**Background**

We build drilling machines for circuit boards. Each machine changes its own drills, carrying them between a cassette and the spindle. For this we need a pneumatic parallel gripper with a built-in slide: the slide advances the fingers, and the fingers take the drill by its shank. We expect to fit 500 units a year.

**Goals**

- Hold drills with 3.175 mm shanks, and a payload of up to 0.1 kg.
- Grip with 36 N at each fingertip at 6 bar, also once the grease has worn thin.
- Travel 4 mm at each finger, both moving together about one centre.
- Advance and withdraw by 35 mm, at 200 mm/s or more.
- Report slide withdrawn, slide out, jaws open and drill held. Jaws shut on nothing must not read as "drill held".
- Works cost of about €400, tooling included.

**Constraints**

- Withdrawn, with air fittings but without hoses and leads: at most 80 x 80 mm in plan and 145 mm high, at any jaw opening.
- Mass at most 850 g, since the unit rides on a moving axis.
- The machine's mounting face has four M4 screws on a rectangle 30 mm wide and 38 mm deep. Two 4 mm dowels stand 30 mm apart, 11 mm behind the front screws.
- Filtered air at 2 to 8 bar, from one 5/2 valve for each motion, through 4 mm hose. The valves keep their position if the power fails.
- Signals at 24 V DC, through four-pole M8 plugs.
- 5 to 70 °C, in abrasive glass-fibre dust.
- With the slide out, a sideways knock of 100 N at the fingertips, as from a misplaced cassette, must do no damage.

# The design

**Two motions in 145 mm of height**

The drill itself is a light load. What sizes this unit is the 36 N at the fingertips, the 100 N knock with the slide out, and the room.

Stacking the gripper on the slide would be simplest, but it is too tall. The gripper with its end plate and fingers takes about 118 mm. A cylinder with 35 mm of stroke needs 79 mm more for its piston, gland, plug and bumpers. So the two stand side by side. Beside the gripper along the jaw travel, the slide would be in the way of an opening jaw. It goes behind the gripper.

Next, which part moves? If the slide's body stood still, its rods would need a bracket to carry the gripper past it. I fix the rods in a base on the machine and let the body travel, with the gripper dowelled to its front face. One end plate closes both cylinders. The price is that four hoses and two sensor leads travel too.

**Getting the grip force to the fingertips**

Both cylinders have a 16 mm bore and a 6 mm rod. On the rod's side that gives π/4 × (16² − 6²) × 0.6 = 104 N at 6 bar, and this side closes the jaws.

The fingertip is about 43 mm above the point where the jaw is driven, while the jaw's slider is only 20 mm long. The slider therefore presses on its channel with 43/20 = 2.2 times the grip force at each end. With worn grease and a friction of 0.2, drag takes 2 × 2.2 × 0.2 = 0.88 of the grip force.

A 45° wedge would give each jaw 52 N. After a tenth lost in the seals and the 0.88, about 25 N is left, which is too little. Bell cranks with arms of 10.4 and 7 mm give 52 × 10.4/7 = 77 N, or 77 × 0.9 = 69 N after the seals. The cranks' 3 mm pins carry 84 N each, and their friction takes 84 × 0.2 × 1.5/7 = 3.6 N. So only (69 − 3.6)/1.88 = 35 N reaches the tip. A 12 mm bore would give half of that. Play in the cranks takes about 0.2 mm of each finger's travel, so 4 × 10.4/7 = 5.9 mm of piston stroke would leave the fingers short. The piston has 4.2 × 10.4/7 = 6.2 mm. Because both cranks lie in one groove on the piston rod, the jaws stay coupled.

At 8 bar the long arm carries 69 N. Its neck is 2.2 x 4 mm, and the stress where it widens into the hub is 69 × 5.3/3.2 = 114 MPa, which is low for hardened 42CrMo4.

Each jaw is a flat C that reaches round the head's cap, so the cap can close the channel over the slider. Milled from bar, about three quarters of the steel would end as chips. I cast jaw and slider in one by the lost-wax process, then harden the jaw and grind the slider's four running faces. Each fingertip has a 90° vee. It meets the shank 0.75 mm before the closed stop, so the force goes into the drill and not into the stop.

**A slide that survives the knock**

Two 8 mm hardened rods stand 34.5 mm apart. Each runs in two sealed ball bushes, 24 mm long and end to end. With the slide out, the fingertips are 92 mm above the middle of the bushes. A 100 N knock loads a bush with 50 × 92/24 + 25 = 217 N, and the bush is rated at 274 N. A knock along the jaw travel also twists the carriage, which takes some of that margin. A single bush on each rod would have to hold that moment within its own length, at well above its rating. Where a rod leaves the base, the stress is 50 × 154/50 = 154 MPa.

The slide cylinder gives 121 N out and 104 N back at 6 bar. Even at 2 bar it has 35 N for a carriage that weighs about 6 N. Speed is the harder matter, since unthrottled it would hammer its stops. Orifices of 0.6 mm in the ports choke the exhaust. Air leaves at about 0.8 × 0.58 × 343 = 159 m/s through 0.283 mm², against a piston area of 173 mm² going out and 201 mm² coming back. That makes about 260 and 220 mm/s. Polyurethane bumpers take the ends of travel.

**Bodies that cost little at 500 a year**

Slide housing and gripper body are 6063-T6 extrusions, sawn to length, then milled, bored and honed. A die-casting mould is too much to spread over 500 units a year, and milling from solid would mean cutting the long switch slots separately. The extrusion die gives those slots for nothing. Hard anodising gives the bores their running surface. In steel, the housing's 62 cm³ would add about 320 g and break the mass limit.

Base, end plate, head and covers are milled from 6061-T6. Pistons, glands and plugs are turned. The two cylinders share one piston, one piston guide, one gland and one set of seals, so piston, guide and gland are each made a thousand times a year.

**Dust, air and signals**

The ball bushes are sealed, a wiper keeps dust off the slide's rod seal, and the guide rods end under the housing cover, which has two small vents. The O-rings are nitrile, which suits 5 to 70 °C.

M5 elbows take the 4 mm hoses, two on the front for the gripper and two on the rear for the slide. Each piston carries a ring magnet, and a bought 24 V sensor with two taught outputs lies in a slot beside it. The leads pass a clamp on the housing and end in M8 plugs. The machine must leave them and the hoses a free loop.

**Assembly and service**

Each rod gets its gland, guide, magnet and piston as a cartridge. In the head, the cranks lie in nests while their pins are pressed in. The gripper's cartridge goes into its body, then gasket and head follow, and a screwed-in rod head shuts the cranks into their groove. Jaws, cap and plug complete the gripper, which is then dowelled and screwed to the housing. Bushes, slide cartridge and end plate follow from below, then elbows and sensors. Last, the carriage goes over the guide rods, and one screw from under the base holds the piston rod. I tighten it with the slide withdrawn, so that the rod finds its line.

With the slide out there is 36.5 mm under the carriage, so a 24 mm sensor can be drawn out through the end plate. To reach the piston rod's screw, the unit must come off the machine.

**Check against the brief**

- Shank: met, as the vees close on 3.175 mm with 0.75 mm to spare. Payload: met at rest, since even at a friction of 0.1 the tips hold 2 × 0.1 × 35 = 7 N, against a weight of 1 N. The jolt at the slide's bumpers with the full 0.1 kg is to be tested.
- Grip of 36 N at 6 bar: missed by 1 N in the sum for worn grease, and about half of the cranks' force goes into friction. The fingers must become shorter or the cranks' long arms longer, and the grip is then to be tested.
- Finger travel: coupled, and 4.2 mm each by the piston's stroke. Play in the cranks takes about 0.2 mm, which leaves 4.2 − 0.2 = 4.0 mm, and the bumper's give adds a little. The play is an estimate, so the travel is to be tested.
- Slide: 35 mm met. Speed calculated at 220 mm/s or more at 6 bar, to be tested; at 2 bar it is yet to be worked out.
- Signals: four outputs are there. A shank stops the piston 1.1 mm early, but play and flexing may leave only 0.6 mm to tell it from an empty grip. To be tested.
- Cost: not costed; tooling, castings and bought parts must be priced against the €400 before release. The extrusions, the shared cylinder parts and the cast jaws serve it.
- Size: met, 73.0 x 71.5 mm with the jaws open and the elbows fitted, and 130.7 mm high, within 80 x 80 x 145 mm.
- Mass: met, 700 to 750 g by calculation, against 850 g.
- Mounting, air and plugs: met, with M4 holes on 30 x 38 mm, dowel holes 30 mm apart and 11 mm behind the front ones, 10 bar elbows for 4 mm hose, and four-pin M8 plugs.
- Knock: to be tested. Bushes and guide rods hold by calculation, with 217 N on a bush rated at 274 N before any twist; jaws, dowels and piston rod take their share too. The twist and the load on these parts still need their sums.
- Temperature and dust: to be tested. The jaws' channel is open at its ends and may need wipers.

Two weak spots remain. The jaws have no spring, so they let go if the air fails. I must ask the buyer whether a drill may then drop; if not, the closing line needs a piloted check valve. The elbows have only 3 mm of thread in the aluminium, so hoses must not be pulled. The base has M3 holes for a hose clip, which isn't in the model yet.

design.py (build123d, millimetres) builds the pieces and their assembly, and ends with product, the parts list, where each made piece names the folder of its shop programs. Its other words: bodies: what moves as one, the first standing still; joins: how the copies of a body hold; joints: a tree, each at 0 in the pose drawn; stops: copies that meet at the end of a range; loops: pins that close a linkage; cables: drawn only; order: each copy with the way it comes from, and how far; show: about six seconds of the product at work; stands: false if it is held, hung or bolted down; mounted: what a wall, door or bench holds; along: threaded on before the wire is fixed; part_of: the larger machine; yearly: how many are made in a year; spec: the ratings, loads, sizes and flows of such a product; drives: what moves each axis; tools: tool points with their payload; tolerances: datums, sizes and fits that matter, by piece. Part 1 of 2:

FILE: design.py
"""Pneumatic tool-change gripper with slide.

The base is bolted to the machine and holds two guide rods and a piston rod. On them travels the
carriage: slide housing and gripper, dowelled side by side on one end plate. The gripper's piston
moves two flat jaws through bell cranks. The gripper's axis is x = y = 0; it is drawn withdrawn,
with the jaws nearly closed. Bores, seals, cranks and sliders are greased with lithium PTFE grease.
"""
import math

from build123d import *


# Heights of the stack
BASE_H = 11.5
AIR_GAP = 1.5
PLATE_T = 4  # end plate, housing cover and head cap
BODY_H = 55
GASKET_T = 1
HEAD_H = 23
HOUSING_H = BODY_H + GASKET_T + HEAD_H
PLATE_Z = BASE_H + AIR_GAP
BODY_Z = PLATE_Z + PLATE_T
GASKET_Z = BODY_Z + BODY_H
HEAD_Z = GASKET_Z + GASKET_T
CAP_Z = HEAD_Z + HEAD_H

# Plan
BODY_X, BODY_Y = 21, 11.5  # half sizes of the gripper body
HOUSING_X, REAR_Y = 26.25, 38
REAR_X, SIDE_Y = 14.5, 28  # ends of the housing's slanted rear faces
HEAD_GAP = 0.25  # gasket, head and cap stand clear of the housing
BASE_CUT = 5
STEP_R = 2.2
EDGE, BIG_EDGE = 0.5, 1  # chamfers
LINE_Y, LINE_DEPTH = 19.2, 0.25  # fine groove along the housing's sides
SIDE_CHANNEL_W, SIDE_CHANNEL_X = 11, 14.3
DIE_R = 0.4
SLOT_D, SLOT_MOUTH, SLOT_SINK = 4.2, 3.1, 2  # C-slot for 4 mm round cylinder switches
REAR_SLOT_X = 3.5
GATE_W = 4.6  # the switches slide out through the end plate while the slide is out

# Screws and pins
M3, M4, M5 = 3, 4, 5
M3_CORE, M4_CORE, M5_CORE = 2.5, 3.3, 4.2
M3_CLEAR, SINK_D = 3.4, 6.3
OVAL_HEAD = (SINK_D - M3) / 2
PAN_BORE, PAN_SINK = 6.2, 2.5
CAP_BORE, CAP_SINK = 5.8, 3.2
ROD_SCREW, SHORT_SCREW, CROSS_SCREW, LONG_SCREW = 12, 10, 25, 35
THREAD_SPARE, DRILL_SPARE = 1, 1.2  # thread past a screw's tip, and hole past the thread
PLATE_THREAD = SHORT_SCREW - (PLATE_T - PAN_SINK) + THREAD_SPARE
COVER_THREAD = SHORT_SCREW - PLATE_T + THREAD_SPARE
HEAD_THREAD = LONG_SCREW - PLATE_T - HEAD_H - GASKET_T + THREAD_SPARE
CROSS_SINK = 7.5
CROSS_THREAD = CROSS_SCREW - (REAR_Y - BODY_Y - CROSS_SINK) + THREAD_SPARE
DOWEL_D, DOWEL_L, DOWEL_SEAT = 2.5, 8, 4.5  # each is pressed to the flat floor of its seat
DOWEL_PRESS, DOWEL_SLIP = 2.48, 2.53
PIN_D, PIVOT_L, PIVOT_PRESS = 3, 12, 2.98
PIVOT_ENTRY, DRIFT_D = 3.2, 1.5  # a pin slides in past the head screw's hole, and is driven out from behind


def pair(x, y):
    return [(-x, y), (x, y)]


HEAD_SCREWS = pair(15.5, -8.65) + pair(15.5, 8.65)  # the rear pair stands behind the jaws
CAP_DOWELS = pair(9.5, -8.2)
BODY_DOWELS = CAP_DOWELS
COVER_SCREWS = pair(12.8, 14.3) + pair(10.1, 35.1)
BODY_SCREWS = pair(8.8, -7.4) + pair(8.8, 7.4)
HOUSING_SCREWS = pair(10, 14.5) + pair(10, 33.5)
CROSS_SCREWS = pair(10.5, 48.5)  # x, and height on body and housing
CROSS_DOWELS = [(-12, 15), (12, 41)]  # likewise; they set the gripper on the slide
CLIP_HOLES, CLIP_THREAD = pair(3.5, BASE_H / 2), 6  # M3, for a hose clip
MOUNT_HOLES = pair(15, -5) + pair(15, 33)  # M4, to the machine
MOUNT_DOWELS, MOUNT_DOWEL_D = pair(15, 6), 4  # H7

# Both cylinders
BORE, ROD_D = 16, 6
ROD_PLAY, BORE_PLAY = 0.04, 0.05
FLANGE_SEAT_D, FLANGE_SEAT_H, LEAD_IN = 18, 1.6, 0.3
FLANGE_D, FLANGE_H = 17.7, 1.5
PILOT_HOLE, PILOT_D, PILOT_H = 11, 10.9, 1
SEAL_BORE, SEAL_CORD, SEAL_ROOT, SEAL_W, SEAL_AT = 12, 2, 12.6, 2.65, 4
ROD_SEAL_CORD, ROD_SEAL_ROOT, ROD_SEAL_W, ROD_SEAL_AT = 1.5, 8.5, 2, 5
GLAND_L, PLUG_SEAT_L, NOSE_D, STOP_D = 10, 8.5, 12, 8
BUMPER_D, BUMPER_BORE, BUMPER_H, BUMPER_SINK = 10, 6.5, 3, 1.5
BUMPER_LIP_D, BUMPER_UNDERCUT = 9.4, 0.9
BUMPER_PROUD = BUMPER_H - BUMPER_SINK
PISTON_D, PISTON_H, PISTON_THREAD = 15.8, 10, 7.2  # the thread is blind, so no air passes the seal by
SPANNER_HOLES, SPANNER_D, SPANNER_DEPTH = pair(4.5, 0), 2, 2
GUIDE_L, GUIDE_DISC, MAGNET_SEAT_D, MAGNET_SEAT_L = 10, 3, 5.8, 3.2
GUIDE_BOSS = GUIDE_L - GUIDE_DISC - MAGNET_SEAT_L
MAGNET_D, MAGNET_BORE, MAGNET_H = 12, 6, 3
STUB_D, STUB_THREAD, RELIEF_D, RELIEF_W = 3.96, 6, 3, 1.6
ROD_LEAD = 1.1  # taper that leads the rod seal on
BREAK = 0.3  # chamfer on turned edges

# Slide
VENT_X, GUIDE_Y, VENT_D = 18.75, 23.5, 2.5
SLIDE_Y, GUIDE_X = 21.5, 17.25  # the cylinder stands forward, which leaves the rear wall deep enough for the ports
SLIDE_STROKE = 35
GUIDE_RODS, VENTS = pair(GUIDE_X, GUIDE_Y), pair(VENT_X, GUIDE_Y)
COVER_RECESS, ROD_RECESS_H = 11.6, 3  # for the plug's pilot and the guide rods' ends
GUIDE_ROD_D, GUIDE_ROD_L, GUIDE_ROD_LEAD, ROD_WAY, ROD_CLEAR = 8, 97, 1.1, 8.5, 9  # h6 shafting, and the holes round it
ROD_SEAT, ROD_SEAT_D, ROD_DRIFT_D = 10.5, 7.97, 5  # the guide rods are pressed down to a ledge
GUIDE_ROD_Z = BASE_H - ROD_SEAT
BUSH_D, BUSH_L, BUSH_END_PLAY = 15, 24, 0.3
PLATE_RECESS, RECESS_PLAY = 2.5, 0.25  # the lower bushes and the wiper lie in the end plate
BUSH_SEAT = 2 * BUSH_L - PLATE_RECESS + BUSH_END_PLAY
WIPER_D, WIPER_H, WIPER_HOLE = 10, 3.5, 8.5
FOOT_FLATS, FOOT_FLAT_L = 5, 3.5  # the piston rod's flats stand in a slot, which keeps it from turning with its screw
FOOT_SLOT_W, FOOT_SLOT_L, FOOT_SLOT_H = 5.2, 9, 3
ROD_THREAD = ROD_SCREW - (BASE_H - FOOT_SLOT_H - CAP_SINK) + THREAD_SPARE
SLIDE_PISTON_Z = BODY_Z + GLAND_L + BUMPER_PROUD + SLIDE_STROKE
SLIDE_PLUG_L = CAP_Z - (SLIDE_PISTON_Z + GUIDE_L + PISTON_H + BUMPER_PROUD)
SLIDE_ROD_L = SLIDE_PISTON_Z - (BASE_H - FOOT_SLOT_H)
SLIDE_PORTS, PORT_X, PORT_THREAD = (12.5, 68.5), -3.5, 6.2  # M5 to ISO 16030: 4.5 of full thread, and the tap's lead
ORIFICE = 0.6

# Gripper
JAW_STROKE = 4.2  # each jaw: 4 of travel, and 0.2 that play in the cranks takes
JAW_OPEN = 0.5  # as drawn, each jaw stands this far from the closed stop
PISTON_ARM, JAW_ARM = 10.4, 7
LEVERAGE = PISTON_ARM / JAW_ARM
GRIP_STROKE, GRIP_OPEN = JAW_STROKE * LEVERAGE, JAW_OPEN * LEVERAGE
SWING, LEAN = (math.degrees(math.asin((JAW_STROKE / 2 - opened) / JAW_ARM)) for opened in (0, JAW_OPEN))  # cranks from upright: at a stop, and as drawn
GRIP_PORTS, BARB_ANGLES = (10.6, 42.6), (14, 27)  # M5
PORT_RELIEF_D, PORT_RELIEF_H = 16.8, 5.5  # the piston's seal passes the upper port here at assembly
PORT_RELIEF_Z = GRIP_PORTS[1] - PORT_RELIEF_H / 2
PIVOT_X, PIVOT_H = 14, 5.6
PIVOT_Z = HEAD_Z + PIVOT_H
GREASE_D, GREASE_H = 1.5, 3.3
CHANNEL_W, CHANNEL_H = 12.08, 11.5  # hard anodising takes 0.025 off the width
FLOOR_Z = CAP_Z - CHANNEL_H
CRANK_T, HUB_R, TIP_R, CRANK_BORE = 4, 3.2, 1.5, 3.03
NECK_W, NECK_R, BACK_R, THROAT_R = 2.2, 2.2, 4, 4.1  # arms of the crank and their blends
CRANK_SLOT_W, NEST_D, NEST_PLAY = 4.2, 6, 0.15  # a crank lies on the floor and against the end of its nest while its pin goes in
NEST_X = PIVOT_X + HUB_R + NEST_PLAY - math.sqrt(NEST_D**2 - CRANK_T**2) / 2
NEST_H = PIVOT_H - HUB_R - NEST_PLAY
NEST_FLARE, SPOOL_CHAMFER = 1, 0.7  # cranks clear their nests, and the rod head the sliders, while the bumper gives at the open stop
WINDOW_L = 19  # between the nests' floors, on whose edges the pinned cranks rest until they meet the rod
CRANK_TURN = math.degrees(math.atan2(JAW_ARM, PISTON_ARM))  # brings both tips level
TIP_SLOT = 2 * TIP_R + 0.12
SPOOL_D, SPOOL_ROOT, SPOOL_FLANGE, ROOT_R = 9.4, 3.8, 1.2, 0.5  # the rod's flange and the rod head form a groove for the cranks
HEAD_STUD, STUD_RELIEF_D, STUD_RELIEF_W, SOCKET_AF, SOCKET_H = 5.5, 2.3, 1.1, 2, 2  # M3 and hexagon socket of the rod head
GRIP_CLOSED_Z = GASKET_Z - GLAND_L - BUMPER_PROUD - GRIP_STROKE  # of the rod's shoulder
GRIP_PISTON_Z = GRIP_CLOSED_Z + GRIP_OPEN
GRIP_PLUG_L = GRIP_CLOSED_Z - GUIDE_L - PISTON_H - BODY_Z
SPOOL_AT = PIVOT_Z - GRIP_STROKE / 2 - GRIP_CLOSED_Z  # middle of the groove, above the rod's shoulder
GRIP_ROD_L = SPOOL_AT - TIP_SLOT / 2

# Jaw: x from the gripper's axis as drawn, heights above the channel's floor
JAW_T, JAW_X, JAW_R, JAW_BLEND = 4.6, 32.8, 2.5, 0.4
TANG_X, TANG_PLAY = 1, 0.6
THROAT_X, THROAT_H, THROAT_CORNER = 22.6, 17.3, 1
SHOULDER_H = 22.8
FINGER_IN, FINGER_OUT, FINGER_H = 3.2, 8.7, 38.2
STEP_X, STEP_H = 6.1, 40.1
TIP_IN, TIP_OUT, TIP_H, TIP_CORNER = 0.6, 5.2, 46.2, 1.5
PAD_H, PAD_SLOPE = 3.5, 2
VEE_DEPTH = 1.4  # 90 degrees: it meets the 3.175 mm shank of a circuit-board drill 0.75 before the closed stop
NOTCH_X, NOTCH_H, NOTCH_R = PIVOT_X - JAW_STROKE / 2 + JAW_OPEN, 3.5, 1
NOTCH_LEAD = 0.25
SLIDER_L, SLIDER_W, SLIDER_H = 20, 12, 11.45  # the jaw's foot, ground on the four faces that run in the channel
SLIDER_X, SLIDER_PLAY = TANG_X + SLIDER_L / 2, (CHANNEL_H - SLIDER_H) / 2

# Elbows, switches and plugs
WASHER_D, WASHER_T = 6.8, 1
ELBOW_THREAD, ELBOW_COLLAR, ELBOW_NECK, ELBOW_W, ELBOW_H, ELBOW_WAY = 4, 6.2, 4.8, 5.4, 10, 2
BARB_AT, BARB_BOSS, BARB_STEM, BARB_BEAD, BARB_L = 7.5, 4.2, 3.1, 3.8, 14  # for 4 mm hose
SWITCH_D, SWITCH_L, SWITCH_RIB, SWITCH_SCREW, SWITCH_SCREW_L = 4, 24, 2.8, 2, 4
SWITCH_LIFT = math.sqrt(SLOT_D**2 - SLOT_MOUTH**2) / 2 - math.sqrt(SWITCH_D**2 - SLOT_MOUTH**2) / 2
LEAD_AT, SET_SCREW_AT = -9, -4  # from the switch's middle
CABLE_D, PLUG_D, PLUG_L = 2.8, 7.6, 22

# Clamp for both leads on the housing's slanted right face, measured from its screw
CLAMP_AT, CLAMP_Z = 2.2, 15  # along the face from the rear, and up the housing
CLAMP_HEEL, CLAMP_TOE, CLAMP_W, CLAMP_T = 3.2, 11.2, 8, 5
CLAMP_SLOT_X, CLAMP_SLOT_W, CLAMP_SLOT_H = 6.6, 5.8, 2.4
CLAMP_THREAD = SHORT_SCREW - CLAMP_T + THREAD_SPARE

LOW = (Align.CENTER, Align.CENTER, Align.MIN)
HIGH = (Align.CENTER, Align.CENTER, Align.MAX)


def outline(corners):
    """A sketch through (x, y) or (x, y, radius) corners."""
    with BuildSketch(mode=Mode.PRIVATE) as sketch:
        Polygon(*[c[:2] for c in corners], align=None)
        for x, y, radius in (c for c in corners if len(c) == 3):
            fillet(sketch.vertices().sort_by_distance((x, y, 0))[0], radius)
    return sketch.sketch


def both_sides(half):
    """The whole outline, anticlockwise, from its half at +x."""
    return half + [(-c[0], *c[1:]) for c in reversed(half)]


def section(points):
    """Half the section of a round piece about z, through (diameter, z) or (diameter, z, radius) points."""
    return Plane.XZ * outline([(d / 2, *rest) for d, *rest in points])


def blind_holes(plane, places, d, thread, core):
    """Tapped holes, d across to the thread's depth and drilled on at the core size, into a plane."""
    point = core / 2 * math.tan(math.radians(20))
    deep = thread + DRILL_SPARE
    with BuildPart(mode=Mode.PRIVATE) as hole:
        revolve(section([(0, 0), (0, -deep - point), (core, -deep), (core, -thread), (d, -thread), (d, 0)]), Axis.Z)
    return [plane * Pos(*place) * hole.part for place in places]


def front_at(y):
    """The plane of a face that looks toward -y; its coordinates are x and z."""
    return Plane((0, y, 0), x_dir=(1, 0, 0), z_dir=(0, -1, 0))


def rear_at(y):
    """The plane of a face that looks toward +y; its coordinates are -x and z."""
    return Plane((0, y, 0), x_dir=(-1, 0, 0), z_dir=(0, 1, 0))


def from_behind(places):
    return [(-x, z) for x, z in places]


UNDERSIDE = Plane((0, 0, 0), x_dir=(-1, 0, 0), z_dir=(0, 0, -1))  # its coordinates are -x and y
NOSE = [(BODY_X - EDGE, -BODY_Y), (BODY_X, EDGE - BODY_Y)]
TAIL = [(BODY_X, BODY_Y - EDGE), (BODY_X - EDGE, BODY_Y)]
SHOULDER = [(HOUSING_X - BIG_EDGE, BODY_Y), (HOUSING_X, BODY_Y + BIG_EDGE)]
BACK = [(HOUSING_X, SIDE_Y), (REAR_X, REAR_Y)]
STEP = [(BODY_X, BODY_Y, STEP_R)]
HEAD_PLAN, CAP_PLAN = (both_sides([(BODY_X - cut, -BODY_Y), (BODY_X, cut - BODY_Y), (BODY_X, BODY_Y - HEAD_GAP - cut), (BODY_X - cut, BODY_Y - HEAD_GAP)])
                       for cut in (EDGE, BIG_EDGE))
COVER_PLAN = both_sides(SHOULDER + BACK)
PLATE_PLAN = both_sides(NOSE + STEP + SHOULDER + BACK)
BASE_PLAN = both_sides(NOSE + STEP + SHOULDER + [(HOUSING_X, REAR_Y - BASE_CUT), (HOUSING_X - BASE_CUT, REAR_Y)])
SLANT = (Vector(BACK[0]) - Vector(BACK[1])).normalized()
CLAMP_SEAT = Plane(Vector(*BACK[1], CLAMP_Z) + SLANT * CLAMP_AT, x_dir=SLANT, z_dir=(-SLANT.Y, SLANT.X, 0))
GATES = [((REAR_SLOT_X, REAR_Y), (REAR_SLOT_X, REAR_Y - SLOT_SINK)), ((BODY_X, 0), (SIDE_CHANNEL_X - SLOT_SINK, 0))]  # from the edge to the slot's axis


def switch_slot():
    """A C-slot that opens toward +y, in a face through the origin."""
    with BuildSketch(mode=Mode.PRIVATE) as slot:
        with Locations((0, -SLOT_SINK)):
            Circle(SLOT_D / 2)
        Rectangle(SLOT_MOUTH, 2 * SLOT_SINK)
    return slot.sketch


def body_profile():
    half = SIDE_CHANNEL_W / 2
    channel = [(BODY_X, -half, DIE_R), (SIDE_CHANNEL_X, -half, DIE_R), (SIDE_CHANNEL_X, half, DIE_R), (BODY_X, half, DIE_R)]
    with BuildSketch(mode=Mode.PRIVATE) as profile:
        add(outline(both_sides(NOSE + channel + TAIL)))
        with Locations(*[Location((side * SIDE_CHANNEL_X, 0), -90 * side) for side in (-1, 1)]):
            add(switch_slot(), mode=Mode.SUBTRACT)
    return profile.sketch


def housing_profile():
    line = [(HOUSING_X, LINE_Y - LINE_DEPTH), (HOUSING_X - LINE_DEPTH, LINE_Y), (HOUSING_X, LINE_Y + LINE_DEPTH)]
    with BuildSketch(mode=Mode.PRIVATE) as profile:
        add(outline(both_sides(SHOULDER + line + BACK)))
        with Locations((REAR_SLOT_X, REAR_Y)):
            add(switch_slot(), mode=Mode.SUBTRACT)
    return profile.sketch


def plate_outline():
    with BuildSketch(mode=Mode.PRIVATE) as plan:
        add(outline(PLATE_PLAN))
        for mouth, end in GATES:
            SlotCenterPoint(mouth, end, GATE_W, mode=Mode.SUBTRACT)
    return plan.sketch


def ramp(step):
    """The length of a 30 degree lead-in for a seal."""
    return step / math.tan(math.radians(30))


def cylinder_bore(length):
    """The honed bore, with a seat for a flange and a lead-in for the seals at each end."""
    end = [(FLANGE_SEAT_D, 0), (FLANGE_SEAT_D, FLANGE_SEAT_H), (BORE + 2 * LEAD_IN, FLANGE_SEAT_H), (BORE, FLANGE_SEAT_H + ramp(LEAD_IN))]
    with BuildPart(mode=Mode.PRIVATE) as bore:
        revolve(section([(0, 0), *end, *[(d, length - z) for d, z in reversed(end)], (0, length)]), Axis.Z)
    return bore.part


def foot_slot():
    with BuildSketch(mode=Mode.PRIVATE) as slot:
        with Locations((0, SLIDE_Y)):
            SlotOverall(FOOT_SLOT_L, FOOT_SLOT_W)
    return slot.sketch


def make_base_block():
    top = Plane.XY.offset(BASE_H)
    with BuildPart() as base:
        extrude(outline(BASE_PLAN), BASE_H)
        chamfer(base.edges().group_by(Axis.Z)[-1], EDGE)
        extrude(top * foot_slot(), -FOOT_SLOT_H, mode=Mode.SUBTRACT)
        with Locations(top):
            with Locations(*GUIDE_RODS):
                CounterBoreHole(ROD_DRIFT_D / 2, ROD_SEAT_D / 2, ROD_SEAT)
        chamfer([e for wire in base.faces().sort_by(Axis.Z)[-1].inner_wires() for e in wire.edges()], BREAK)
        with Locations(top):
            with Locations(*MOUNT_HOLES):
                Hole(M4 / 2)
            with Locations(*MOUNT_DOWELS):
                Hole(MOUNT_DOWEL_D / 2)
        with Locations(UNDERSIDE):
            with Locations((0, SLIDE_Y)):
                CounterBoreHole(M3_CLEAR / 2, CAP_BORE / 2, CAP_SINK)
        add(blind_holes(front_at(-BODY_Y), CLIP_HOLES, M3, CLIP_THREAD, M3_CORE), mode=Mode.SUBTRACT)
    return base.part


def make_end_plate():
    with BuildPart() as plate:
        extrude(plate_outline(), PLATE_T)
        chamfer(plate.edges().group_by(Axis.Z)[0], EDGE)
        with Locations(UNDERSIDE):
            with Locations(*BODY_SCREWS, *HOUSING_SCREWS):
                CounterBoreHole(M3_CLEAR / 2, PAN_BORE / 2, PAN_SINK)
            Hole(PILOT_HOLE / 2)
        with Locations(Plane.XY.offset(PLATE_T)):
            with Locations(*GUIDE_RODS):
                CounterBoreHole(ROD_CLEAR / 2, (BUSH_D + RECESS_PLAY) / 2, PLATE_RECESS)
            with Locations((0, SLIDE_Y)):
                CounterBoreHole(WIPER_HOLE / 2, (WIPER_D + RECESS_PLAY) / 2, PLATE_RECESS)
    return plate.part


def make_slide_housing():
    with BuildPart() as housing:
        extrude(housing_profile(), HOUSING_H)
        with Locations((0, SLIDE_Y)):
            add(cylinder_bore(HOUSING_H), mode=Mode.SUBTRACT)
        with Locations(UNDERSIDE):
            with Locations(*GUIDE_RODS):
                CounterBoreHole(ROD_WAY / 2, BUSH_D / 2, BUSH_SEAT)
        add(blind_holes(UNDERSIDE, HOUSING_SCREWS, M3, PLATE_THREAD, M3_CORE), mode=Mode.SUBTRACT)
        add(blind_holes(Plane.XY.offset(HOUSING_H), COVER_SCREWS, M3, COVER_THREAD, M3_CORE), mode=Mode.SUBTRACT)
        add(blind_holes(CLAMP_SEAT, [(0, 0)], M3, CLAMP_THREAD, M3_CORE), mode=Mode.SUBTRACT)
        ports = from_behind([(PORT_X, z) for z in SLIDE_PORTS])
        add(blind_holes(rear_at(REAR_Y), ports, M5, PORT_THREAD, M5_CORE), mode=Mode.SUBTRACT)
        with Locations(rear_at(REAR_Y)):
            with Locations(*ports):
                Hole(ORIFICE / 2, REAR_Y - SLIDE_Y)
            with Locations(*CROSS_SCREWS):
                CounterBoreHole(M3_CLEAR / 2, CAP_BORE / 2, CROSS_SINK)
        with Locations(front_at(BODY_Y)):
            with Locations(*CROSS_DOWELS):
                Hole(DOWEL_SLIP / 2, DOWEL_SEAT)
    return housing.part


def make_housing_cover():
    with BuildPart() as cover:
        extrude(outline(COVER_PLAN), PLATE_T)
        chamfer(cover.edges().group_by(Axis.Z)[-1], BIG_EDGE)
        with Locations(Plane.XY.offset(PLATE_T)):
            with Locations(*COVER_SCREWS):
                CounterSinkHole(M3_CLEAR / 2, SINK_D / 2, counter_sink_angle=90)
            with Locations(*VENTS):  # the guide rods breathe through these
                Hole(VENT_D / 2)
        with Locations((0, SLIDE_Y)):
            Hole(COVER_RECESS / 2, PILOT_H + BREAK)
        with Locations(*GUIDE_RODS):
            Hole(ROD_CLEAR / 2, ROD_RECESS_H)
    return cover.part


def make_gripper_body():
    top = Plane.XY.offset(BODY_H)
    with BuildPart() as body:
        extrude(body_profile(), BODY_H)
        add(cylinder_bore(BODY_H), mode=Mode.SUBTRACT)
        foot, roof = PORT_RELIEF_Z - ramp((PORT_RELIEF_D - BORE) / 2), PORT_RELIEF_Z + PORT_RELIEF_H
        revolve(section([(0, foot), (BORE, foot), (PORT_RELIEF_D, PORT_RELIEF_Z), (PORT_RELIEF_D, roof), (0, roof)]), Axis.Z, mode=Mode.SUBTRACT)
        add(blind_holes(UNDERSIDE, BODY_SCREWS, M3, PLATE_THREAD, M3_CORE), mode=Mode.SUBTRACT)
        add(blind_holes(top, HEAD_SCREWS, M3, HEAD_THREAD, M3_CORE), mode=Mode.SUBTRACT)
        add(blind_holes(rear_at(BODY_Y), CROSS_SCREWS, M3, CROSS_THREAD, M3_CORE), mode=Mode.SUBTRACT)
        for face, places in ((top, BODY_DOWELS), (rear_at(BODY_Y), from_behind(CROSS_DOWELS))):
            with Locations(face):
                with Locations(*places):
                    Hole(DOWEL_PRESS / 2, DOWEL_SEAT)
        with Locations(front_at(-BODY_Y)):
            with Locations(*[(0, z) for z in GRIP_PORTS]):
                Hole(M5 / 2, BODY_Y)
    return body.part


def make_gasket():
    with BuildPart() as gasket:  # it keeps grease in and dust out, and holds no pressure
        extrude(outline(HEAD_PLAN), GASKET_T)
        Hole(PILOT_HOLE / 2 + BREAK)
        with Locations(*HEAD_SCREWS):
            Hole(M3_CLEAR / 2)
        with Locations(*BODY_DOWELS):
            Hole(DOWEL_D / 2 + BREAK)
    return gasket.part


def make_head():
    top, pivots = Plane.XY.offset(HEAD_H), pair(PIVOT_X, PIVOT_H)
    with BuildPart() as head:
        extrude(outline(HEAD_PLAN), HEAD_H)
        with Locations(top):
            Box(2 * BODY_X, CHANNEL_W, CHANNEL_H, align=HIGH, mode=Mode.SUBTRACT)
        chamfer([e for e in head.edges().group_by(Axis.Z)[-1].filter_by(Axis.X) if abs(e.center().Y) < CHANNEL_W / 2 + EDGE], BREAK)
        with BuildSketch():
            SlotOverall(WINDOW_L, CRANK_SLOT_W)
            Circle(PILOT_HOLE / 2)
        with BuildSketch(Plane.XY.offset(NEST_H)):
            Rectangle(2 * NEST_X, CRANK_SLOT_W)
            with Locations(*pair(NEST_X, 0)):
                Circle(NEST_D / 2)
        extrude(amount=HEAD_H, mode=Mode.SUBTRACT)
        floor = head.faces().filter_by(Plane.XY).sort_by_distance((0, 0, HEAD_H - CHANNEL_H))[0]
        chamfer(floor.inner_wires()[0].edges(), BREAK)
        with Locations(top.offset(-CHANNEL_H)):
            with Locations(*pair(NEST_X, 0)):
                CounterSinkHole(NEST_D / 2, NEST_D / 2 + NEST_FLARE, HEAD_H - CHANNEL_H - NEST_H, counter_sink_angle=90)
        with Locations(*HEAD_SCREWS):
            Hole(M3_CLEAR / 2)
        for face, places, d in ((top, CAP_DOWELS, DOWEL_PRESS), (UNDERSIDE, BODY_DOWELS, DOWEL_SLIP)):
            with Locations(face):
                with Locations(*places):
                    Hole(d / 2, DOWEL_SEAT)
        with Locations(front_at(-BODY_Y)):
            with Locations(*pivots):
                CounterBoreHole(PIVOT_PRESS / 2, PIVOT_ENTRY / 2, BODY_Y - PIVOT_L / 2, BODY_Y + PIVOT_L / 2)
                Hole(DRIFT_D / 2)
        with Locations(Plane.YZ.shift_origin((0, 0, GREASE_H))):  # grease for the cranks and sliders
            Hole(GREASE_D / 2)
    return head.part


def make_head_cap():
    with BuildPart() as cap:
        extrude(outline(CAP_PLAN), PLATE_T)
        chamfer(cap.edges().group_by(Axis.Z)[-1], BIG_EDGE)
        with Locations(Plane.XY.offset(PLATE_T)):
            with Locations(*HEAD_SCREWS):
                CounterSinkHole(M3_CLEAR / 2, SINK_D / 2, counter_sink_angle=90)
            with Locations(*CAP_DOWELS):
                Hole(DOWEL_SLIP / 2)
    return cap.part


def jaw_corners(stock=0):
    """The jaw's outline, anticlockwise, from within its slider; stock stands on the gripping pad."""
    pad, under_pad = TIP_IN - stock, TIP_H - PAD_H
    return [(SLIDER_X, TANG_PLAY), (JAW_X, TANG_PLAY, JAW_R), (JAW_X, SHOULDER_H, JAW_R), (FINGER_OUT, SHOULDER_H, JAW_R),
            (FINGER_OUT, FINGER_H, TIP_CORNER), (STEP_X, STEP_H, TIP_CORNER), (TIP_OUT, TIP_H, TIP_CORNER), (pad, TIP_H),
            (pad, under_pad + stock * PAD_SLOPE / (FINGER_IN - TIP_IN)), (FINGER_IN, under_pad - PAD_SLOPE, THROAT_CORNER), (FINGER_IN, THROAT_H, THROAT_CORNER),
            (THROAT_X, THROAT_H, THROAT_CORNER), (THROAT_X, CHANNEL_H - TANG_PLAY, THROAT_CORNER), (SLIDER_X, CHANNEL_H - TANG_PLAY)]


def jaw_body(pad_stock=0, slider_stock=0):
    """Plate and slider in one, with the stock that the casting has."""
    with BuildPart(mode=Mode.PRIVATE) as body:
        extrude(Plane.XZ * outline(jaw_corners(pad_stock)), JAW_T / 2, both=True)
        fillet([e for face in body.faces().filter_by(Plane.XZ) for e in face.edges() if e.center().X > TIP_IN + EDGE], JAW_BLEND)
        with Locations((SLIDER_X, 0, CHANNEL_H / 2)):
            Box(SLIDER_L, SLIDER_W + 2 * slider_stock, SLIDER_H + 2 * slider_stock)
        outer_end = body.faces().filter_by(Plane.YZ).sort_by_distance((TANG_X + SLIDER_L, SLIDER_W / 2, CHANNEL_H / 2))[0]
        fillet(outer_end.inner_wires()[0].edges(), ROOT_R)
    return body.part


def notch_corners():
    """The notch for the crank's tip, with a flared mouth."""
    half = [(TIP_SLOT / 2 + NOTCH_LEAD, SLIDER_PLAY), (TIP_SLOT / 2, SLIDER_PLAY + NOTCH_LEAD), (TIP_SLOT / 2, NOTCH_H, NOTCH_R)]
    return [(NOTCH_X + c[0], *c[1:]) for c in both_sides(half)]


def make_jaw():
    with BuildPart() as jaw:
        add(jaw_body())
        extrude(Plane.XZ * outline(notch_corners()), SLIDER_W / 2, both=True, mode=Mode.SUBTRACT)
        with BuildSketch(Plane.XY.offset(TIP_H)):
            Polygon((TIP_IN, -VEE_DEPTH), (TIP_IN + VEE_DEPTH, 0), (TIP_IN, VEE_DEPTH), align=None)
        extrude(amount=-PAD_H - PAD_SLOPE, mode=Mode.SUBTRACT)
    return jaw.part


def crank_outline():
    """Hub at the origin, and two necked arms with round tips; the long arm, for the piston, points to the left."""
    half, tips = NECK_W / 2, [(-PISTON_ARM, 0), (0, JAW_ARM)]
    with BuildSketch(mode=Mode.PRIVATE) as crank:
        add(outline([(half, -half), (half, JAW_ARM), (-half, JAW_ARM), (-half, half, THROAT_R), (-PISTON_ARM, half), (-PISTON_ARM, -half)]))
        Circle(HUB_R)
        with Locations(*tips):
            Circle(TIP_R)
        on_hub, on_tip = (math.sqrt(radius**2 - half**2) for radius in (HUB_R, TIP_R))
        necks = [point for side in (-half, half) for point in ((on_tip - PISTON_ARM, side), (side, JAW_ARM - on_tip))]
        for points, radius in (([(-on_hub, -half), (half, on_hub)], BACK_R), (necks, NECK_R)):
            fillet([crank.vertices().sort_by_distance((*point, 0))[0] for point in points], radius)
    return crank.sketch.rotate(Axis.Z, -CRANK_TURN)


def make_bell_crank():
    with BuildPart() as crank:
        extrude(crank_outline(), CRANK_T / 2, both=True)
        Hole(CRANK_BORE / 2)
    return crank.part


def rod_stub():
    """A piston rod's taper and shoulder at z = 0, a seat for the piston guide, a relief, and the M4 thread."""
    end = GUIDE_L + STUB_THREAD
    return [(ROD_D - ROD_PLAY, -ROD_LEAD), (ROD_D - ROD_PLAY - 2 * BREAK, 0), (STUB_D, 0), (STUB_D, GUIDE_L - RELIEF_W), (RELIEF_D, GUIDE_L - RELIEF_W), (RELIEF_D, GUIDE_L),
            (M4, GUIDE_L), (M4, end - EDGE), (M4 - 2 * EDGE, end), (0, end)]


def make_gripper_rod():
    face = -GRIP_ROD_L
    with BuildPart() as rod:
        revolve(section([(0, face), (SPOOL_D, face), (SPOOL_D, face + SPOOL_FLANGE), (ROD_D - ROD_PLAY, face + SPOOL_FLANGE, ROOT_R), *rod_stub()]), Axis.Z)
        add(blind_holes(UNDERSIDE.offset(GRIP_ROD_L), [(0, 0)], M3, HEAD_STUD + THREAD_SPARE, M3_CORE), mode=Mode.SUBTRACT)
    return rod.part


def make_rod_head():
    """A shouldered screw that shuts the cranks' tips in; it seats on the gripper rod at z = 0."""
    top = TIP_SLOT + SPOOL_FLANGE
    with BuildPart() as head:
        revolve(section([(0, -HEAD_STUD), (M3 - 2 * BREAK, -HEAD_STUD), (M3, BREAK - HEAD_STUD), (M3, -STUD_RELIEF_W), (STUD_RELIEF_D, -STUD_RELIEF_W), (STUD_RELIEF_D, 0),
                         (SPOOL_ROOT, 0), (SPOOL_ROOT, TIP_SLOT, ROOT_R), (SPOOL_D, TIP_SLOT), (SPOOL_D, top - SPOOL_CHAMFER), (SPOOL_D - 2 * SPOOL_CHAMFER, top), (0, top)]), Axis.Z)
        with BuildSketch(Plane.XY.offset(top)):
            RegularPolygon(SOCKET_AF / 2, 6, major_radius=False)
        extrude(amount=-SOCKET_H, mode=Mode.SUBTRACT)
        with Locations((0, 0, top)):
            Hole(SOCKET_AF / 2, SOCKET_H + EDGE)
    return head.part


def make_slide_rod():
    shank = ROD_D - ROD_PLAY
    with BuildPart() as rod:
        revolve(section([(0, -SLIDE_ROD_L), (shank - 2 * BREAK, -SLIDE_ROD_L), (shank, BREAK - SLIDE_ROD_L), *rod_stub()]), Axis.Z)
        with Locations(*[(0, side * (FOOT_FLATS + ROD_D) / 2, -SLIDE_ROD_L) for side in (-1, 1)]):
            Box(ROD_D, ROD_D, FOOT_FLAT_L, align=LOW, mode=Mode.SUBTRACT)
        add(blind_holes(UNDERSIDE.offset(SLIDE_ROD_L), [(0, 0)], M3, ROD_THREAD, M3_CORE), mode=Mode.SUBTRACT)
    return rod.part


def make_guide_rod():
    """Its foot has a 15 degree lead for the press, and its top a chamfer for the bushes."""
    with BuildPart() as rod:
        revolve(section([(0, 0), (GUIDE_ROD_D - 2 * BREAK, 0), (GUIDE_ROD_D, GUIDE_ROD_LEAD), (GUIDE_ROD_D, GUIDE_ROD_L - EDGE),
                         (GUIDE_ROD_D - 2 * EDGE, GUIDE_ROD_L), (0, GUIDE_ROD_L)]), Axis.Z)
    return rod.part


def seal_groove(d, z):
    return [(d, z), (SEAL_ROOT, z), (SEAL_ROOT, z + SEAL_W), (d, z + SEAL_W)]


def make_piston():
    with BuildPart() as piston:
        revolve(section([(0, 0), (PISTON_D - 2 * BREAK, 0), (PISTON_D, BREAK), *seal_groove(PISTON_D, (PISTON_H - SEAL_W) / 2),
                         (PISTON_D, PISTON_H - BREAK), (PISTON_D - 2 * BREAK, PISTON_H), (0, PISTON_H)]), Axis.Z)
        add(blind_holes(UNDERSIDE, [(0, 0)], M4, PISTON_THREAD, M4_CORE), mode=Mode.SUBTRACT)
        with Locations(Plane.XY.offset(PISTON_H)):
            with Locations(*SPANNER_HOLES):  # a pin spanner tightens it, with the rod in a collet
                Hole(SPANNER_D / 2, SPANNER_DEPTH)
    return piston.part


def make_piston_guide():
    disc, top = BORE - BORE_PLAY, GUIDE_BOSS + GUIDE_DISC
    with BuildPart() as guide:
        revolve(section([(M4, 0), (NOSE_D - 2 * BREAK, 0), (NOSE_D, BREAK), (NOSE_D, GUIDE_BOSS), (disc - 2 * BREAK, GUIDE_BOSS), (disc, GUIDE_BOSS + BREAK),
                         (disc, top - BREAK), (disc - 2 * BREAK, top), (MAGNET_SEAT_D, top), (MAGNET_SEAT_D, GUIDE_L), (M4, GUIDE_L)]), Axis.Z)
    return guide.part


def closure(length):
    """Flange and sealed seat of a gland or plug; the cylinder's end face is z = 0."""
    seat = BORE - BORE_PLAY
    return [(FLANGE_D, 0), (FLANGE_D, FLANGE_H), (seat, FLANGE_H), *seal_groove(seat, SEAL_AT), (seat, length - EDGE), (seat - 2 * EDGE, length)]


def plug_section(nose, length):
    pilot = [(0, -PILOT_H), (PILOT_D - 2 * BREAK, -PILOT_H), (PILOT_D, BREAK - PILOT_H), (PILOT_D, 0)]
    return section([*pilot, *closure(PLUG_SEAT_L), (nose, PLUG_SEAT_L), (nose, length), (0, length)])


def bumper_seat(face):
    """A recess whose lip holds a bumper in."""
    floor = face - BUMPER_SINK
    lip = floor + BUMPER_UNDERCUT
    return section([(0, floor), (BUMPER_D, floor), (BUMPER_D, lip), (BUMPER_LIP_D, lip), (BUMPER_LIP_D, face), (0, face)])


def make_gland():
    with BuildPart() as gland:
        revolve(section([(0, 0), *closure(GLAND_L), (0, GLAND_L)]), Axis.Z)
        revolve(bumper_seat(GLAND_L), Axis.Z, mode=Mode.SUBTRACT)
        Hole(ROD_D / 2)
        with Locations((0, 0, ROD_SEAL_AT)):
            Cylinder(ROD_SEAL_ROOT / 2, ROD_SEAL_W, align=LOW, mode=Mode.SUBTRACT)
    return gland.part


def make_slide_plug():
    with BuildPart() as plug:
        revolve(plug_section(NOSE_D, SLIDE_PLUG_L), Axis.Z)
        revolve(bumper_seat(SLIDE_PLUG_L), Axis.Z, mode=Mode.SUBTRACT)
    return plug.part


def make_gripper_plug():
    with BuildPart() as plug:
        revolve(plug_section(STOP_D, GRIP_PLUG_L), Axis.Z)
    return plug.part


def clamp_outline():
    half = CLAMP_W / 2
    return outline([(x, y, BIG_EDGE) for x, y in ((-CLAMP_HEEL, -half), (CLAMP_TOE, -half), (CLAMP_TOE, half), (-CLAMP_HEEL, half))])


def make_cable_clamp():
    with BuildPart() as clamp:
        extrude(clamp_outline(), CLAMP_T)
        with Locations((CLAMP_SLOT_X, 0)):
            Box(CLAMP_SLOT_W, CLAMP_W, CLAMP_SLOT_H, align=LOW, mode=Mode.SUBTRACT)
        Hole(M3_CLEAR / 2)
    return clamp.part


def make_ring(outside, bore, height):
    with BuildPart() as ring:
        Cylinder(outside / 2, height, align=LOW)
        Hole(bore / 2)
    return ring.part


def make_o_ring(bore, cord):
    with BuildPart() as ring:
        Torus((bore + cord) / 2, cord / 2)  # at its free size, though its groove stretches and squeezes it
    return ring.part


def make_wiper():
    """Its back lies on z = 0, and its lip points to +z."""
    with BuildPart() as wiper:
        revolve(section([(ROD_D + 1, 0), (WIPER_D, 0), (WIPER_D, PLATE_RECESS), (ROD_D + 2, PLATE_RECESS), (ROD_D + EDGE, WIPER_H), (ROD_D - ROD_PLAY, WIPER_H), (ROD_D + 1, 1.5)]), Axis.Z)
    return wiper.part


def make_ball_bush():
    span, groove, root, seal_d, seal_sink = 17.5, 1.1, 14.3, 12.2, 0.45
    with BuildPart() as bush:
        Cylinder(BUSH_D / 2, BUSH_L, align=LOW)
        chamfer(bush.edges().filter_by(GeomType.CIRCLE), BREAK)
        with Locations((0, 0, (BUSH_L - span) / 2), (0, 0, (BUSH_L + span) / 2 - groove)):
            Cylinder(BUSH_D, groove, align=LOW, mode=Mode.SUBTRACT)
            Cylinder(root / 2, groove, align=LOW)
        with Locations((0, 0, 0), (0, 0, BUSH_L - seal_sink)):  # the end seals lie a little inside the sleeve
            Cylinder(seal_d / 2, seal_sink, align=LOW, mode=Mode.SUBTRACT)
        Hole(GUIDE_ROD_D / 2 + 0.02)
    return bush.part


def make_pin(d, length):
    with BuildPart() as pin:
        Cylinder(d / 2, length, align=LOW)
        chamfer(pin.edges().filter_by(GeomType.CIRCLE), d / 10)
    return pin.part


def cross_recess(top):
    blade = outline([(-1.6, top), (-0.4, top - 1.8), (0.4, top - 1.8), (1.6, top)])
    with BuildPart(mode=Mode.PRIVATE) as recess:
        for plane in (Plane.XZ, Plane.YZ):
            extrude(plane * blade, 0.35, both=True)
    return recess.part


def make_pan_screw(length):
    head, height, rim, crown = 5.6, 2.4, 1.3, 3.2
    with BuildPart() as screw:
        with BuildSketch(Plane.XZ):
            with BuildLine():
                Polyline((crown / 2, height), (0, height), (0, -length), (M3 / 2 - BREAK, -length), (M3 / 2, BREAK - length), (M3 / 2, 0), (head / 2, 0), (head / 2, rim))
                RadiusArc((head / 2, rim), (crown / 2, height), -1.7)
            make_face()
        revolve(axis=Axis.Z)
        add(cross_recess(height), mode=Mode.SUBTRACT)
    return screw.part


def make_oval_screw(length):
    """Raised countersunk head; its rim is flush with the work at z = 0."""
    head, dome = 5.5, 0.7
    with BuildPart() as screw:
        with BuildSketch(Plane.XZ):
            with BuildLine():
                Polyline((0, dome), (0, -length), (M3 / 2 - BREAK, -length), (M3 / 2, BREAK - length), (M3 / 2, -OVAL_HEAD), (head / 2, (head - SINK_D) / 2), (head / 2, 0))
                TangentArc((0, dome), (head / 2, 0), tangent=(1, 0))
            make_face()
        revolve(axis=Axis.Z)
        add(cross_recess(dome), mode=Mode.SUBTRACT)
    return screw.part


def make_socket_screw(length):
    head, key = 5.5, 2.5
    with BuildPart() as screw:
        revolve(section([(0, -length), (M3 - 2 * BREAK, -length), (M3, BREAK - length), (M3, 0), (head, 0), (head, M3 - BREAK), (head - 2 * BREAK, M3), (0, M3)]), Axis.Z)
        with BuildSketch(Plane.XY.offset(M3)):
            RegularPolygon(key / 2, 6, major_radius=False)
        extrude(amount=-1.6, mode=Mode.SUBTRACT)
    return screw.part


def make_set_screw():
    with BuildPart() as screw:
        Cylinder(SWITCH_SCREW / 2, SWITCH_SCREW_L, align=HIGH)
        chamfer(screw.edges().sort_by(Axis.Z)[0], 0.25)
        with BuildSketch():
            RegularPolygon(0.45, 6, major_radius=False)
        extrude(amount=-1.5, mode=Mode.SUBTRACT)
    return screw.part


def make_elbow():
    """It bears on its washer at z = 0; the thread points to -z and the barb to +x."""
    collar, neck, block, nose, bead, half = 1, 2, 5, 4, BARB_L - 2, ELBOW_W / 2
    barb = Plane((0, 0, BARB_AT), x_dir=(0, 1, 0), z_dir=(1, 0, 0))
    with BuildPart() as elbow:
        extrude(Plane.XY.offset(block) * outline([(-half - 0.1, -half, 2), (nose, -half, EDGE), (nose, half, EDGE), (-half - 0.1, half, 2)]), ELBOW_H - block)
        chamfer(elbow.edges().group_by(Axis.Z)[-1], BREAK)
        revolve(section([(0, -ELBOW_THREAD), (M5 - 2 * BREAK, -ELBOW_THREAD), (M5, BREAK - ELBOW_THREAD), (M5, 0), (ELBOW_COLLAR, 0), (ELBOW_COLLAR, collar),
                         (ELBOW_NECK, collar), (ELBOW_NECK, neck), (ELBOW_W + BREAK, neck), (ELBOW_W + BREAK, block), (0, block)]), Axis.Z)
        revolve(barb * section([(0, 0), (BARB_BOSS, 0), (BARB_BOSS, nose + 0.5), (BARB_STEM, nose + 2), (BARB_STEM, bead), (BARB_BEAD, bead), (BARB_BEAD, bead + 0.8),
                                (BARB_STEM, BARB_L), (0, BARB_L)]), Axis(barb.origin, barb.z_dir))
        with Locations((0, 0, BARB_AT + ELBOW_WAY / 2 + BREAK)):
            Cylinder(ELBOW_WAY / 2 + BREAK, ELBOW_H + ELBOW_THREAD, align=HIGH, mode=Mode.SUBTRACT)
        with Locations(barb):
            Cylinder(ELBOW_WAY / 2, BARB_L, align=LOW, mode=Mode.SUBTRACT)
    return elbow.part


def make_switch():
    """It lies along x, under the slot's face at z = 0, lifted against the slot's lips by its set screw."""
    with BuildPart() as switch:
        with BuildSketch(Plane.YZ):
            with Locations((0, SWITCH_LIFT - SLOT_SINK)):
                Circle(SWITCH_D / 2)
            Rectangle(SWITCH_RIB, SLOT_SINK, align=(Align.CENTER, Align.MAX))
        extrude(amount=SWITCH_L / 2, both=True)
        with Locations((SET_SCREW_AT, 0)):
            Hole(SWITCH_SCREW / 2)
    return switch.part


def make_cable_plug():
    """Moulded M8 snap-in plug with four pins, a ribbed boot and a dimple in its grip; the cable enters at z = 0."""
    boot, grip, cup, rib = 8, PLUG_L - 3, 5.6, 0.6
    with BuildPart() as plug:
        revolve(section([(0, 0), (4, 0), (5, boot), (PLUG_D - 1, boot + 3), (PLUG_D - 1, grip - 1), (PLUG_D, grip - 1), (PLUG_D, PLUG_L - EDGE),
                         (PLUG_D - 2 * EDGE, PLUG_L), (cup, PLUG_L), (cup, PLUG_L - 6), (0, PLUG_L - 6)]), Axis.Z)
        with Locations(*[(0, 0, z) for z in (2, 4, 6)]):
            Cylinder(PLUG_D / 2, rib, mode=Mode.SUBTRACT)
            Cylinder(CABLE_D / 2 + EDGE, rib)
        with Locations(Plane.YZ.offset((PLUG_D - 1) / 2)):
            with Locations((0, boot + 6)):
                Hole(0.5, 0.8)
        with Locations(*[(x, y, PLUG_L - 6) for x, y in pair(1.7, -0.5) + pair(1.1, 1.45)]):
            Cylinder(0.5, 5, align=LOW)
    return plug.part


# Places
DOWN = Rot(180, 0, 0)
SIDES = [Rot(0, 0, 0), Rot(0, 0, 180)]  # right and left jaw
SLIDE_GLAND = Pos(0, SLIDE_Y, BODY_Z)
SLIDE_PLUG = Pos(0, SLIDE_Y, CAP_Z) * DOWN
SLIDE_PISTON = Pos(0, SLIDE_Y, SLIDE_PISTON_Z)
GRIP_GLAND = Pos(0, 0, GASKET_Z) * DOWN
GRIP_PLUG = Pos(0, 0, BODY_Z)
GRIP_PISTON = Pos(0, 0, GRIP_PISTON_Z) * DOWN
PISTONS, GLANDS = [SLIDE_PISTON, GRIP_PISTON], [SLIDE_GLAND, GRIP_GLAND]
PORTS = [front_at(-BODY_Y) * Pos(0, BODY_Z + z) * Rot(0, 0, angle) for z, angle in zip(GRIP_PORTS, BARB_ANGLES)]
PORTS += [rear_at(REAR_Y) * Pos(-PORT_X, BODY_Z + z) * Rot(0, 0, 180) for z in SLIDE_PORTS]
MAGNET_AT = GUIDE_BOSS + GUIDE_DISC + MAGNET_H / 2
SWITCHES = [Plane((REAR_SLOT_X, REAR_Y, SLIDE_PISTON_Z + MAGNET_AT - SLIDE_STROKE / 2), x_dir=(0, 0, -1), z_dir=(0, 1, 0)).location,  # each amid its magnet's travel
            Plane((SIDE_CHANNEL_X, 0, GRIP_CLOSED_Z - MAGNET_AT + GRIP_STROKE / 2), x_dir=(0, 0, -1), z_dir=(1, 0, 0)).location]
DOWELS = [Pos(x, y, z - DOWEL_SEAT) for z, places in ((GASKET_Z, BODY_DOWELS), (CAP_Z, CAP_DOWELS)) for x, y in places]
DOWELS += [rear_at(BODY_Y - DOWEL_SEAT) * Pos(x, BODY_Z + z) for x, z in from_behind(CROSS_DOWELS)]
CLAMP = Pos(0, 0, BODY_Z) * CLAMP_SEAT.location
CABLE_PLUGS = [Plane((1, 53, 42), z_dir=(-0.05, 0.9, 0.43)).location, Plane((10, 55, 44), z_dir=(0.1, 0, 1)).location]
RUNS = [[(7.5, 48, 62.5), (16, 49.5, 58), (22.5, 41.5, 50.5)], [(23, 2.5, 57.5), (29.5, 11, 55.5), (30.5, 26, 51)]]  # from switch to clamp
COILS = [[(20.5, 41.5, 17), (18, 58.5, 17), (13, 76.5, 18.5), (15.5, 92.5, 15.5), (14.5, 105.5, 16), (5.5, 108, 21), (-2, 95.5, 24), (-2, 75, 23), (-2, 60.5, 19.5),
          (-8, 49.5, 20.5), (-9, 43, 28.5), (-3.5, 43.5, 37)],
         [(25.5, 40, 15.5), (27.5, 56, 10.5), (23, 73.5, 9.5), (21.5, 95, 10.5), (21, 103.5, 17.5), (18, 101.5, 28), (14, 89.5, 37.5), (9.5, 80, 36), (6.5, 76, 27),
          (6, 72, 18.5), (7, 63, 16.5), (9, 55.5, 23.5)]]


def lead(n):
    """A switch's cable: out of the slot, down through the clamp, through its free coil, and into the tail of its plug."""
    switch, plug, lane = SWITCHES[n], CABLE_PLUGS[n], CLAMP_SLOT_X + (2 * n - 1) * CLAMP_SLOT_W / 4
    held = [(CLAMP * Pos(lane, end * CLAMP_W / 2, CLAMP_SLOT_H / 2)).position for end in (-1, 1)]
    points = [(switch * Pos(LEAD_AT, 0)).position, *map(Vector, RUNS[n]), *held, *map(Vector, COILS[n]), plug.position]
    ways = [Vector(0, 0, -1) if point in held else (b - a).normalized() for a, point, b in zip(points, points[1:], points[2:])]
    ways = [Plane(switch).z_dir, *ways, Plane(plug).z_dir]
    return {"d": CABLE_D, "finish": "#d9d2c5 plastic", "through": [["carriage", list(p), list(w)] for p, w in zip(points, ways)]}

if __name__ == "__main__":
    guide_rod, piston, piston_guide, gland = make_guide_rod(), make_piston(), make_piston_guide(), make_gland()
    jaw, bell_crank = make_jaw(), make_bell_crank()
    ball_bush, magnet = make_ball_bush(), make_ring(MAGNET_D, MAGNET_BORE, MAGNET_H)
    bore_seal, rod_seal = make_o_ring(SEAL_BORE, SEAL_CORD), make_o_ring(ROD_D, ROD_SEAL_CORD)
    bumper, washer = make_ring(BUMPER_D, BUMPER_BORE, BUMPER_H), make_ring(WASHER_D, M5 + 0.1, WASHER_T)
    dowel, pivot_pin = make_pin(DOWEL_D, DOWEL_L), make_pin(PIN_D, PIVOT_L)
    plate_screw, cover_screw, head_screw = make_pan_screw(SHORT_SCREW), make_oval_screw(SHORT_SCREW), make_oval_screw(LONG_SCREW)
    rod_screw, cross_screw, set_screw = make_socket_screw(ROD_SCREW), make_socket_screw(CROSS_SCREW), make_set_screw()
    elbow, switch, cable_plug = make_elbow(), make_switch(), make_cable_plug()
    assembly = Compound(children=[
        Location() * make_base_block(),  # Base block-1
        *[Pos(x, y, GUIDE_ROD_Z) * guide_rod for x, y in GUIDE_RODS],  # Guide rod
        SLIDE_PISTON * make_slide_rod(),  # Slide rod-1
        Pos(0, SLIDE_Y, CAP_SINK) * DOWN * rod_screw,  # Rod screw, thread lock-1
        Pos(0, 0, PLATE_Z) * make_end_plate(),  # End plate-1
        Pos(0, 0, BODY_Z) * make_slide_housing(),  # Slide housing-1
        Pos(0, 0, CAP_Z) * make_housing_cover(),  # Housing cover-1
        *[Pos(x, y, BODY_Z - PLATE_RECESS + k * BUSH_L) * ball_bush for k in (1, 0) for x, y in GUIDE_RODS],  # Ball bush
        SLIDE_GLAND * DOWN * make_wiper(),  # Wiper-1
        SLIDE_PLUG * make_slide_plug(),  # Slide plug-1
        Pos(0, 0, BODY_Z) * make_gripper_body(),  # Gripper body-1
        GRIP_PLUG * make_gripper_plug(),  # Gripper plug-1
        GRIP_PISTON * make_gripper_rod(),  # Gripper rod-1
        Pos(0, 0, GRIP_PISTON_Z + GRIP_ROD_L) * make_rod_head(),  # Rod head-1
        *[at * gland for at in GLANDS],  # Gland
        *[at * piston_guide for at in PISTONS],  # Piston guide
        *[at * Pos(0, 0, MAGNET_AT - MAGNET_H / 2) * magnet for at in PISTONS],  # Magnet
        *[at * Pos(0, 0, GUIDE_L) * piston for at in PISTONS],  # Piston
        *[at * Pos(0, 0, GUIDE_L + PISTON_H / 2) * bore_seal for at in PISTONS],  # Piston seal
        *[at * Pos(0, 0, SEAL_AT + SEAL_W / 2) * bore_seal for at in [*GLANDS, SLIDE_PLUG, GRIP_PLUG]],  # End seal
        *[at * Pos(0, 0, ROD_SEAL_AT + ROD_SEAL_W / 2) * rod_seal for at in GLANDS],  # Rod seal
        *[at * Pos(0, 0, GLAND_L - BUMPER_SINK) * bumper for at in GLANDS],  # Bumper
        SLIDE_PLUG * Pos(0, 0, SLIDE_PLUG_L - BUMPER_SINK) * bumper,  # Bumper-3
        Pos(0, 0, GASKET_Z) * make_gasket(),  # Gasket-1
        Pos(0, 0, HEAD_Z) * make_head(),  # Head-1
        Pos(0, 0, CAP_Z) * make_head_cap(),  # Head cap-1
        *[at * dowel for at in DOWELS],  # Dowel
        *[side * Pos(PIVOT_X, 0, PIVOT_Z) * Rot(90, 0, CRANK_TURN + LEAN) * bell_crank for side in SIDES],  # Bell crank
        *[side * Pos(PIVOT_X, PIVOT_L / 2, PIVOT_Z) * Rot(90, 0, 0) * pivot_pin for side in SIDES],  # Pivot pin
        *[side * Pos(0, 0, FLOOR_Z) * jaw for side in SIDES],  # Jaw
        *[Pos(x, y, CAP_Z + PLATE_T) * Rot(0, 0, 30) * head_screw for x, y in HEAD_SCREWS],  # Head screw, thread lock
        *[Pos(x, y, CAP_Z + PLATE_T) * Rot(0, 0, 45) * cover_screw for x, y in COVER_SCREWS],  # Cover screw, thread lock
        *[Pos(x, y, PLATE_Z + PAN_SINK) * DOWN * plate_screw for x, y in BODY_SCREWS + HOUSING_SCREWS],  # Plate screw, thread lock
        *[rear_at(REAR_Y - CROSS_SINK) * Pos(x, BODY_Z + z) * cross_screw for x, z in CROSS_SCREWS],  # Cross screw, thread lock
        *[port * washer for port in PORTS],  # Sealing washer
        *[port * Pos(0, 0, WASHER_T) * elbow for port in PORTS],  # Elbow
        *[at * switch for at in SWITCHES],  # Cylinder switch
        *[at * Pos(SET_SCREW_AT, 0) * set_screw for at in SWITCHES],  # Set screw
        CLAMP * make_cable_clamp(),  # Cable clamp-1
        CLAMP * Pos(0, 0, CLAMP_T) * plate_screw,  # Clamp screw, thread lock-1
        *[at * cable_plug for at in CABLE_PLUGS],  # Cable plug
    ])


def copies(name, *numbers):
    return [f"{name}-{n}" for n in numbers]


def put(names, way, travel):
    return {"put": [names] if isinstance(names, str) else names, "from": way, "travel": travel}


def sealed(piece, *rings, way=(0, 0, 1)):
    """A gland, plug or piston with its O-rings and bumper, which are stretched or tucked into their grooves."""
    return {"group": piece, "steps": [{"put": [piece]}, *[put(ring, list(way), 15) for ring in rings]]}


def cartridge(n, rod, way, *first):
    """A piston rod with gland, guide, magnet and piston, all put on over its threaded end."""
    parts = [*first, f"@Gland-{n}", f"Piston guide-{n}", f"Magnet-{n}", f"@Piston-{n}"]
    return {"group": f"cartridge {n}", "steps": [{"put": [rod]}, *[put(part, way, 80) for part in parts]]}


def female(d, pitch, start, end):
    return {"male": False, "d": d, "pitch": pitch, "from": start, "to": end}


def round_at(point, size, position=None, ra=None):
    """A hole, by a point on its axis, or a shaft, by one on its skin."""
    return {"at": list(point), "size": size, **({"position": position} if position else {}), **({"ra": ra} if ra else {})}


def face_at(point, place, ra=None):
    return {"at": list(point), "place": place, **({"ra": ra} if ra else {})}


def drawing(datums, *features):
    return {"general": "ISO 2768-mK", "datums": [list(point) for point in datums], "features": list(features)}


def oval_screw(length):
    return {"bought": f"raised countersunk screw M3 x {length}, cross recess, DIN 966, steel 4.8, nickel plated", "material": "steel", "finish": "nickel",
            "threads": [{"male": True, "d": M3, "pitch": 0.5, "from": [0, 0, -OVAL_HEAD], "to": [0, 0, -length]}]}


UP, BELOW, FRONT, REAR = [0, 0, 1], [0, 0, -1], [0, -1, 0], [0, 1, 0]
GREY, DARK = "#746c6a anodised aluminium", "#5c5553 anodised aluminium"
STUB = [{"male": True, "d": M4, "pitch": 0.7, "from": [0, 0, GUIDE_L], "to": [0, 0, GUIDE_L + STUB_THREAD]}]
PULL = round(math.pi / 4 * (BORE**2 - ROD_D**2) / 10, 1)  # newtons a bar, on the rod's side
WORKING_BAR, MOST_BAR = 6, 8
GRIP_POINT = [0, 0, FLOOR_Z + TIP_H - PAD_H / 2]
CARRIAGE = ["End plate-1", "Slide housing-1", "Housing cover-1", "Slide plug-1", "Gripper body-1", "Gripper plug-1", "Gasket-1", "Head-1", "Head cap-1", "Cable clamp-1", "Wiper-1",
            *[f"{name}-{n + 1}" for name, count in {"Ball bush": 4, "Gland": 2, "End seal": 4, "Rod seal": 2, "Bumper": 3, "Dowel": 6, "Pivot pin": 2, "Head screw, thread lock": 4,
                                                     "Cover screw, thread lock": 4, "Plate screw, thread lock": 8, "Cross screw, thread lock": 2, "Sealing washer": 4, "Elbow": 4, "Cylinder switch": 2,
                                                     "Set screw": 2, "Clamp screw, thread lock": 1, "Cable plug": 2}.items() for n in range(count)]]
JAW_SIDES = [(1, "right", 1), (2, "left", -1)]
SHUT, OPEN, UPRIGHT = -GRIP_OPEN, GRIP_STROKE - GRIP_OPEN, math.cos(math.radians(LEAN))
GRIP_FORCE = 36  # newtons at each fingertip at the working pressure, after the friction of seals, cranks and sliders; 44 while the grease is fresh
CHAMBERS = [[0, y + (BORE + NOSE_D) / 4 * way, BODY_Z + z] for y, way, ports in ((0, 1, GRIP_PORTS), (SLIDE_Y, -1, SLIDE_PORTS)) for z in ports]

product = {
    "name": "Pneumatic parallel gripper with slide",
    "yearly": 500,
    "part_of": "circuit-board drilling machine",
    "stands": False,
    "mounted": ["Base block-1"],
    "pieces": {
        "Base block": {"folder": "base_block", "material": "aluminium 6061-T6", "finish": "#3a3636 anodised aluminium"},
        "Guide rod": {"folder": "guide_rod", "material": "hardened shaft steel", "finish": "ground steel"},
        "Slide rod": {"folder": "slide_rod", "material": "stainless steel 303", "finish": "stainless steel", "threads": STUB},
        "End plate": {"folder": "end_plate", "material": "aluminium 6061-T6", "finish": GREY},
        "Slide housing": {"folder": "slide_housing", "material": "aluminium 6063-T6", "finish": GREY},
        "Housing cover": {"folder": "housing_cover", "material": "aluminium 6061-T6", "finish": GREY},
        "Slide plug": {"folder": "slide_plug", "material": "aluminium 6061-T6", "finish": "aluminium"},
        "Gripper body": {"folder": "gripper_body", "material": "aluminium 6063-T6", "finish": GREY},
        "Gripper plug": {"folder": "gripper_plug", "material": "aluminium 6061-T6", "finish": "aluminium"},
        "Gripper rod": {"folder": "gripper_rod", "material": "stainless steel 420", "finish": "stainless steel",
                        "threads": [*STUB, female(M3, 0.5, [0, 0, -GRIP_ROD_L], [0, 0, HEAD_STUD + THREAD_SPARE - GRIP_ROD_L])]},
        "Rod head": {"folder": "rod_head", "material": "alloy steel 42CrMo4", "finish": "blackened steel",
                     "threads": [{"male": True, "d": M3, "pitch": 0.5, "from": [0, 0, -STUD_RELIEF_W], "to": [0, 0, -HEAD_STUD]}]},
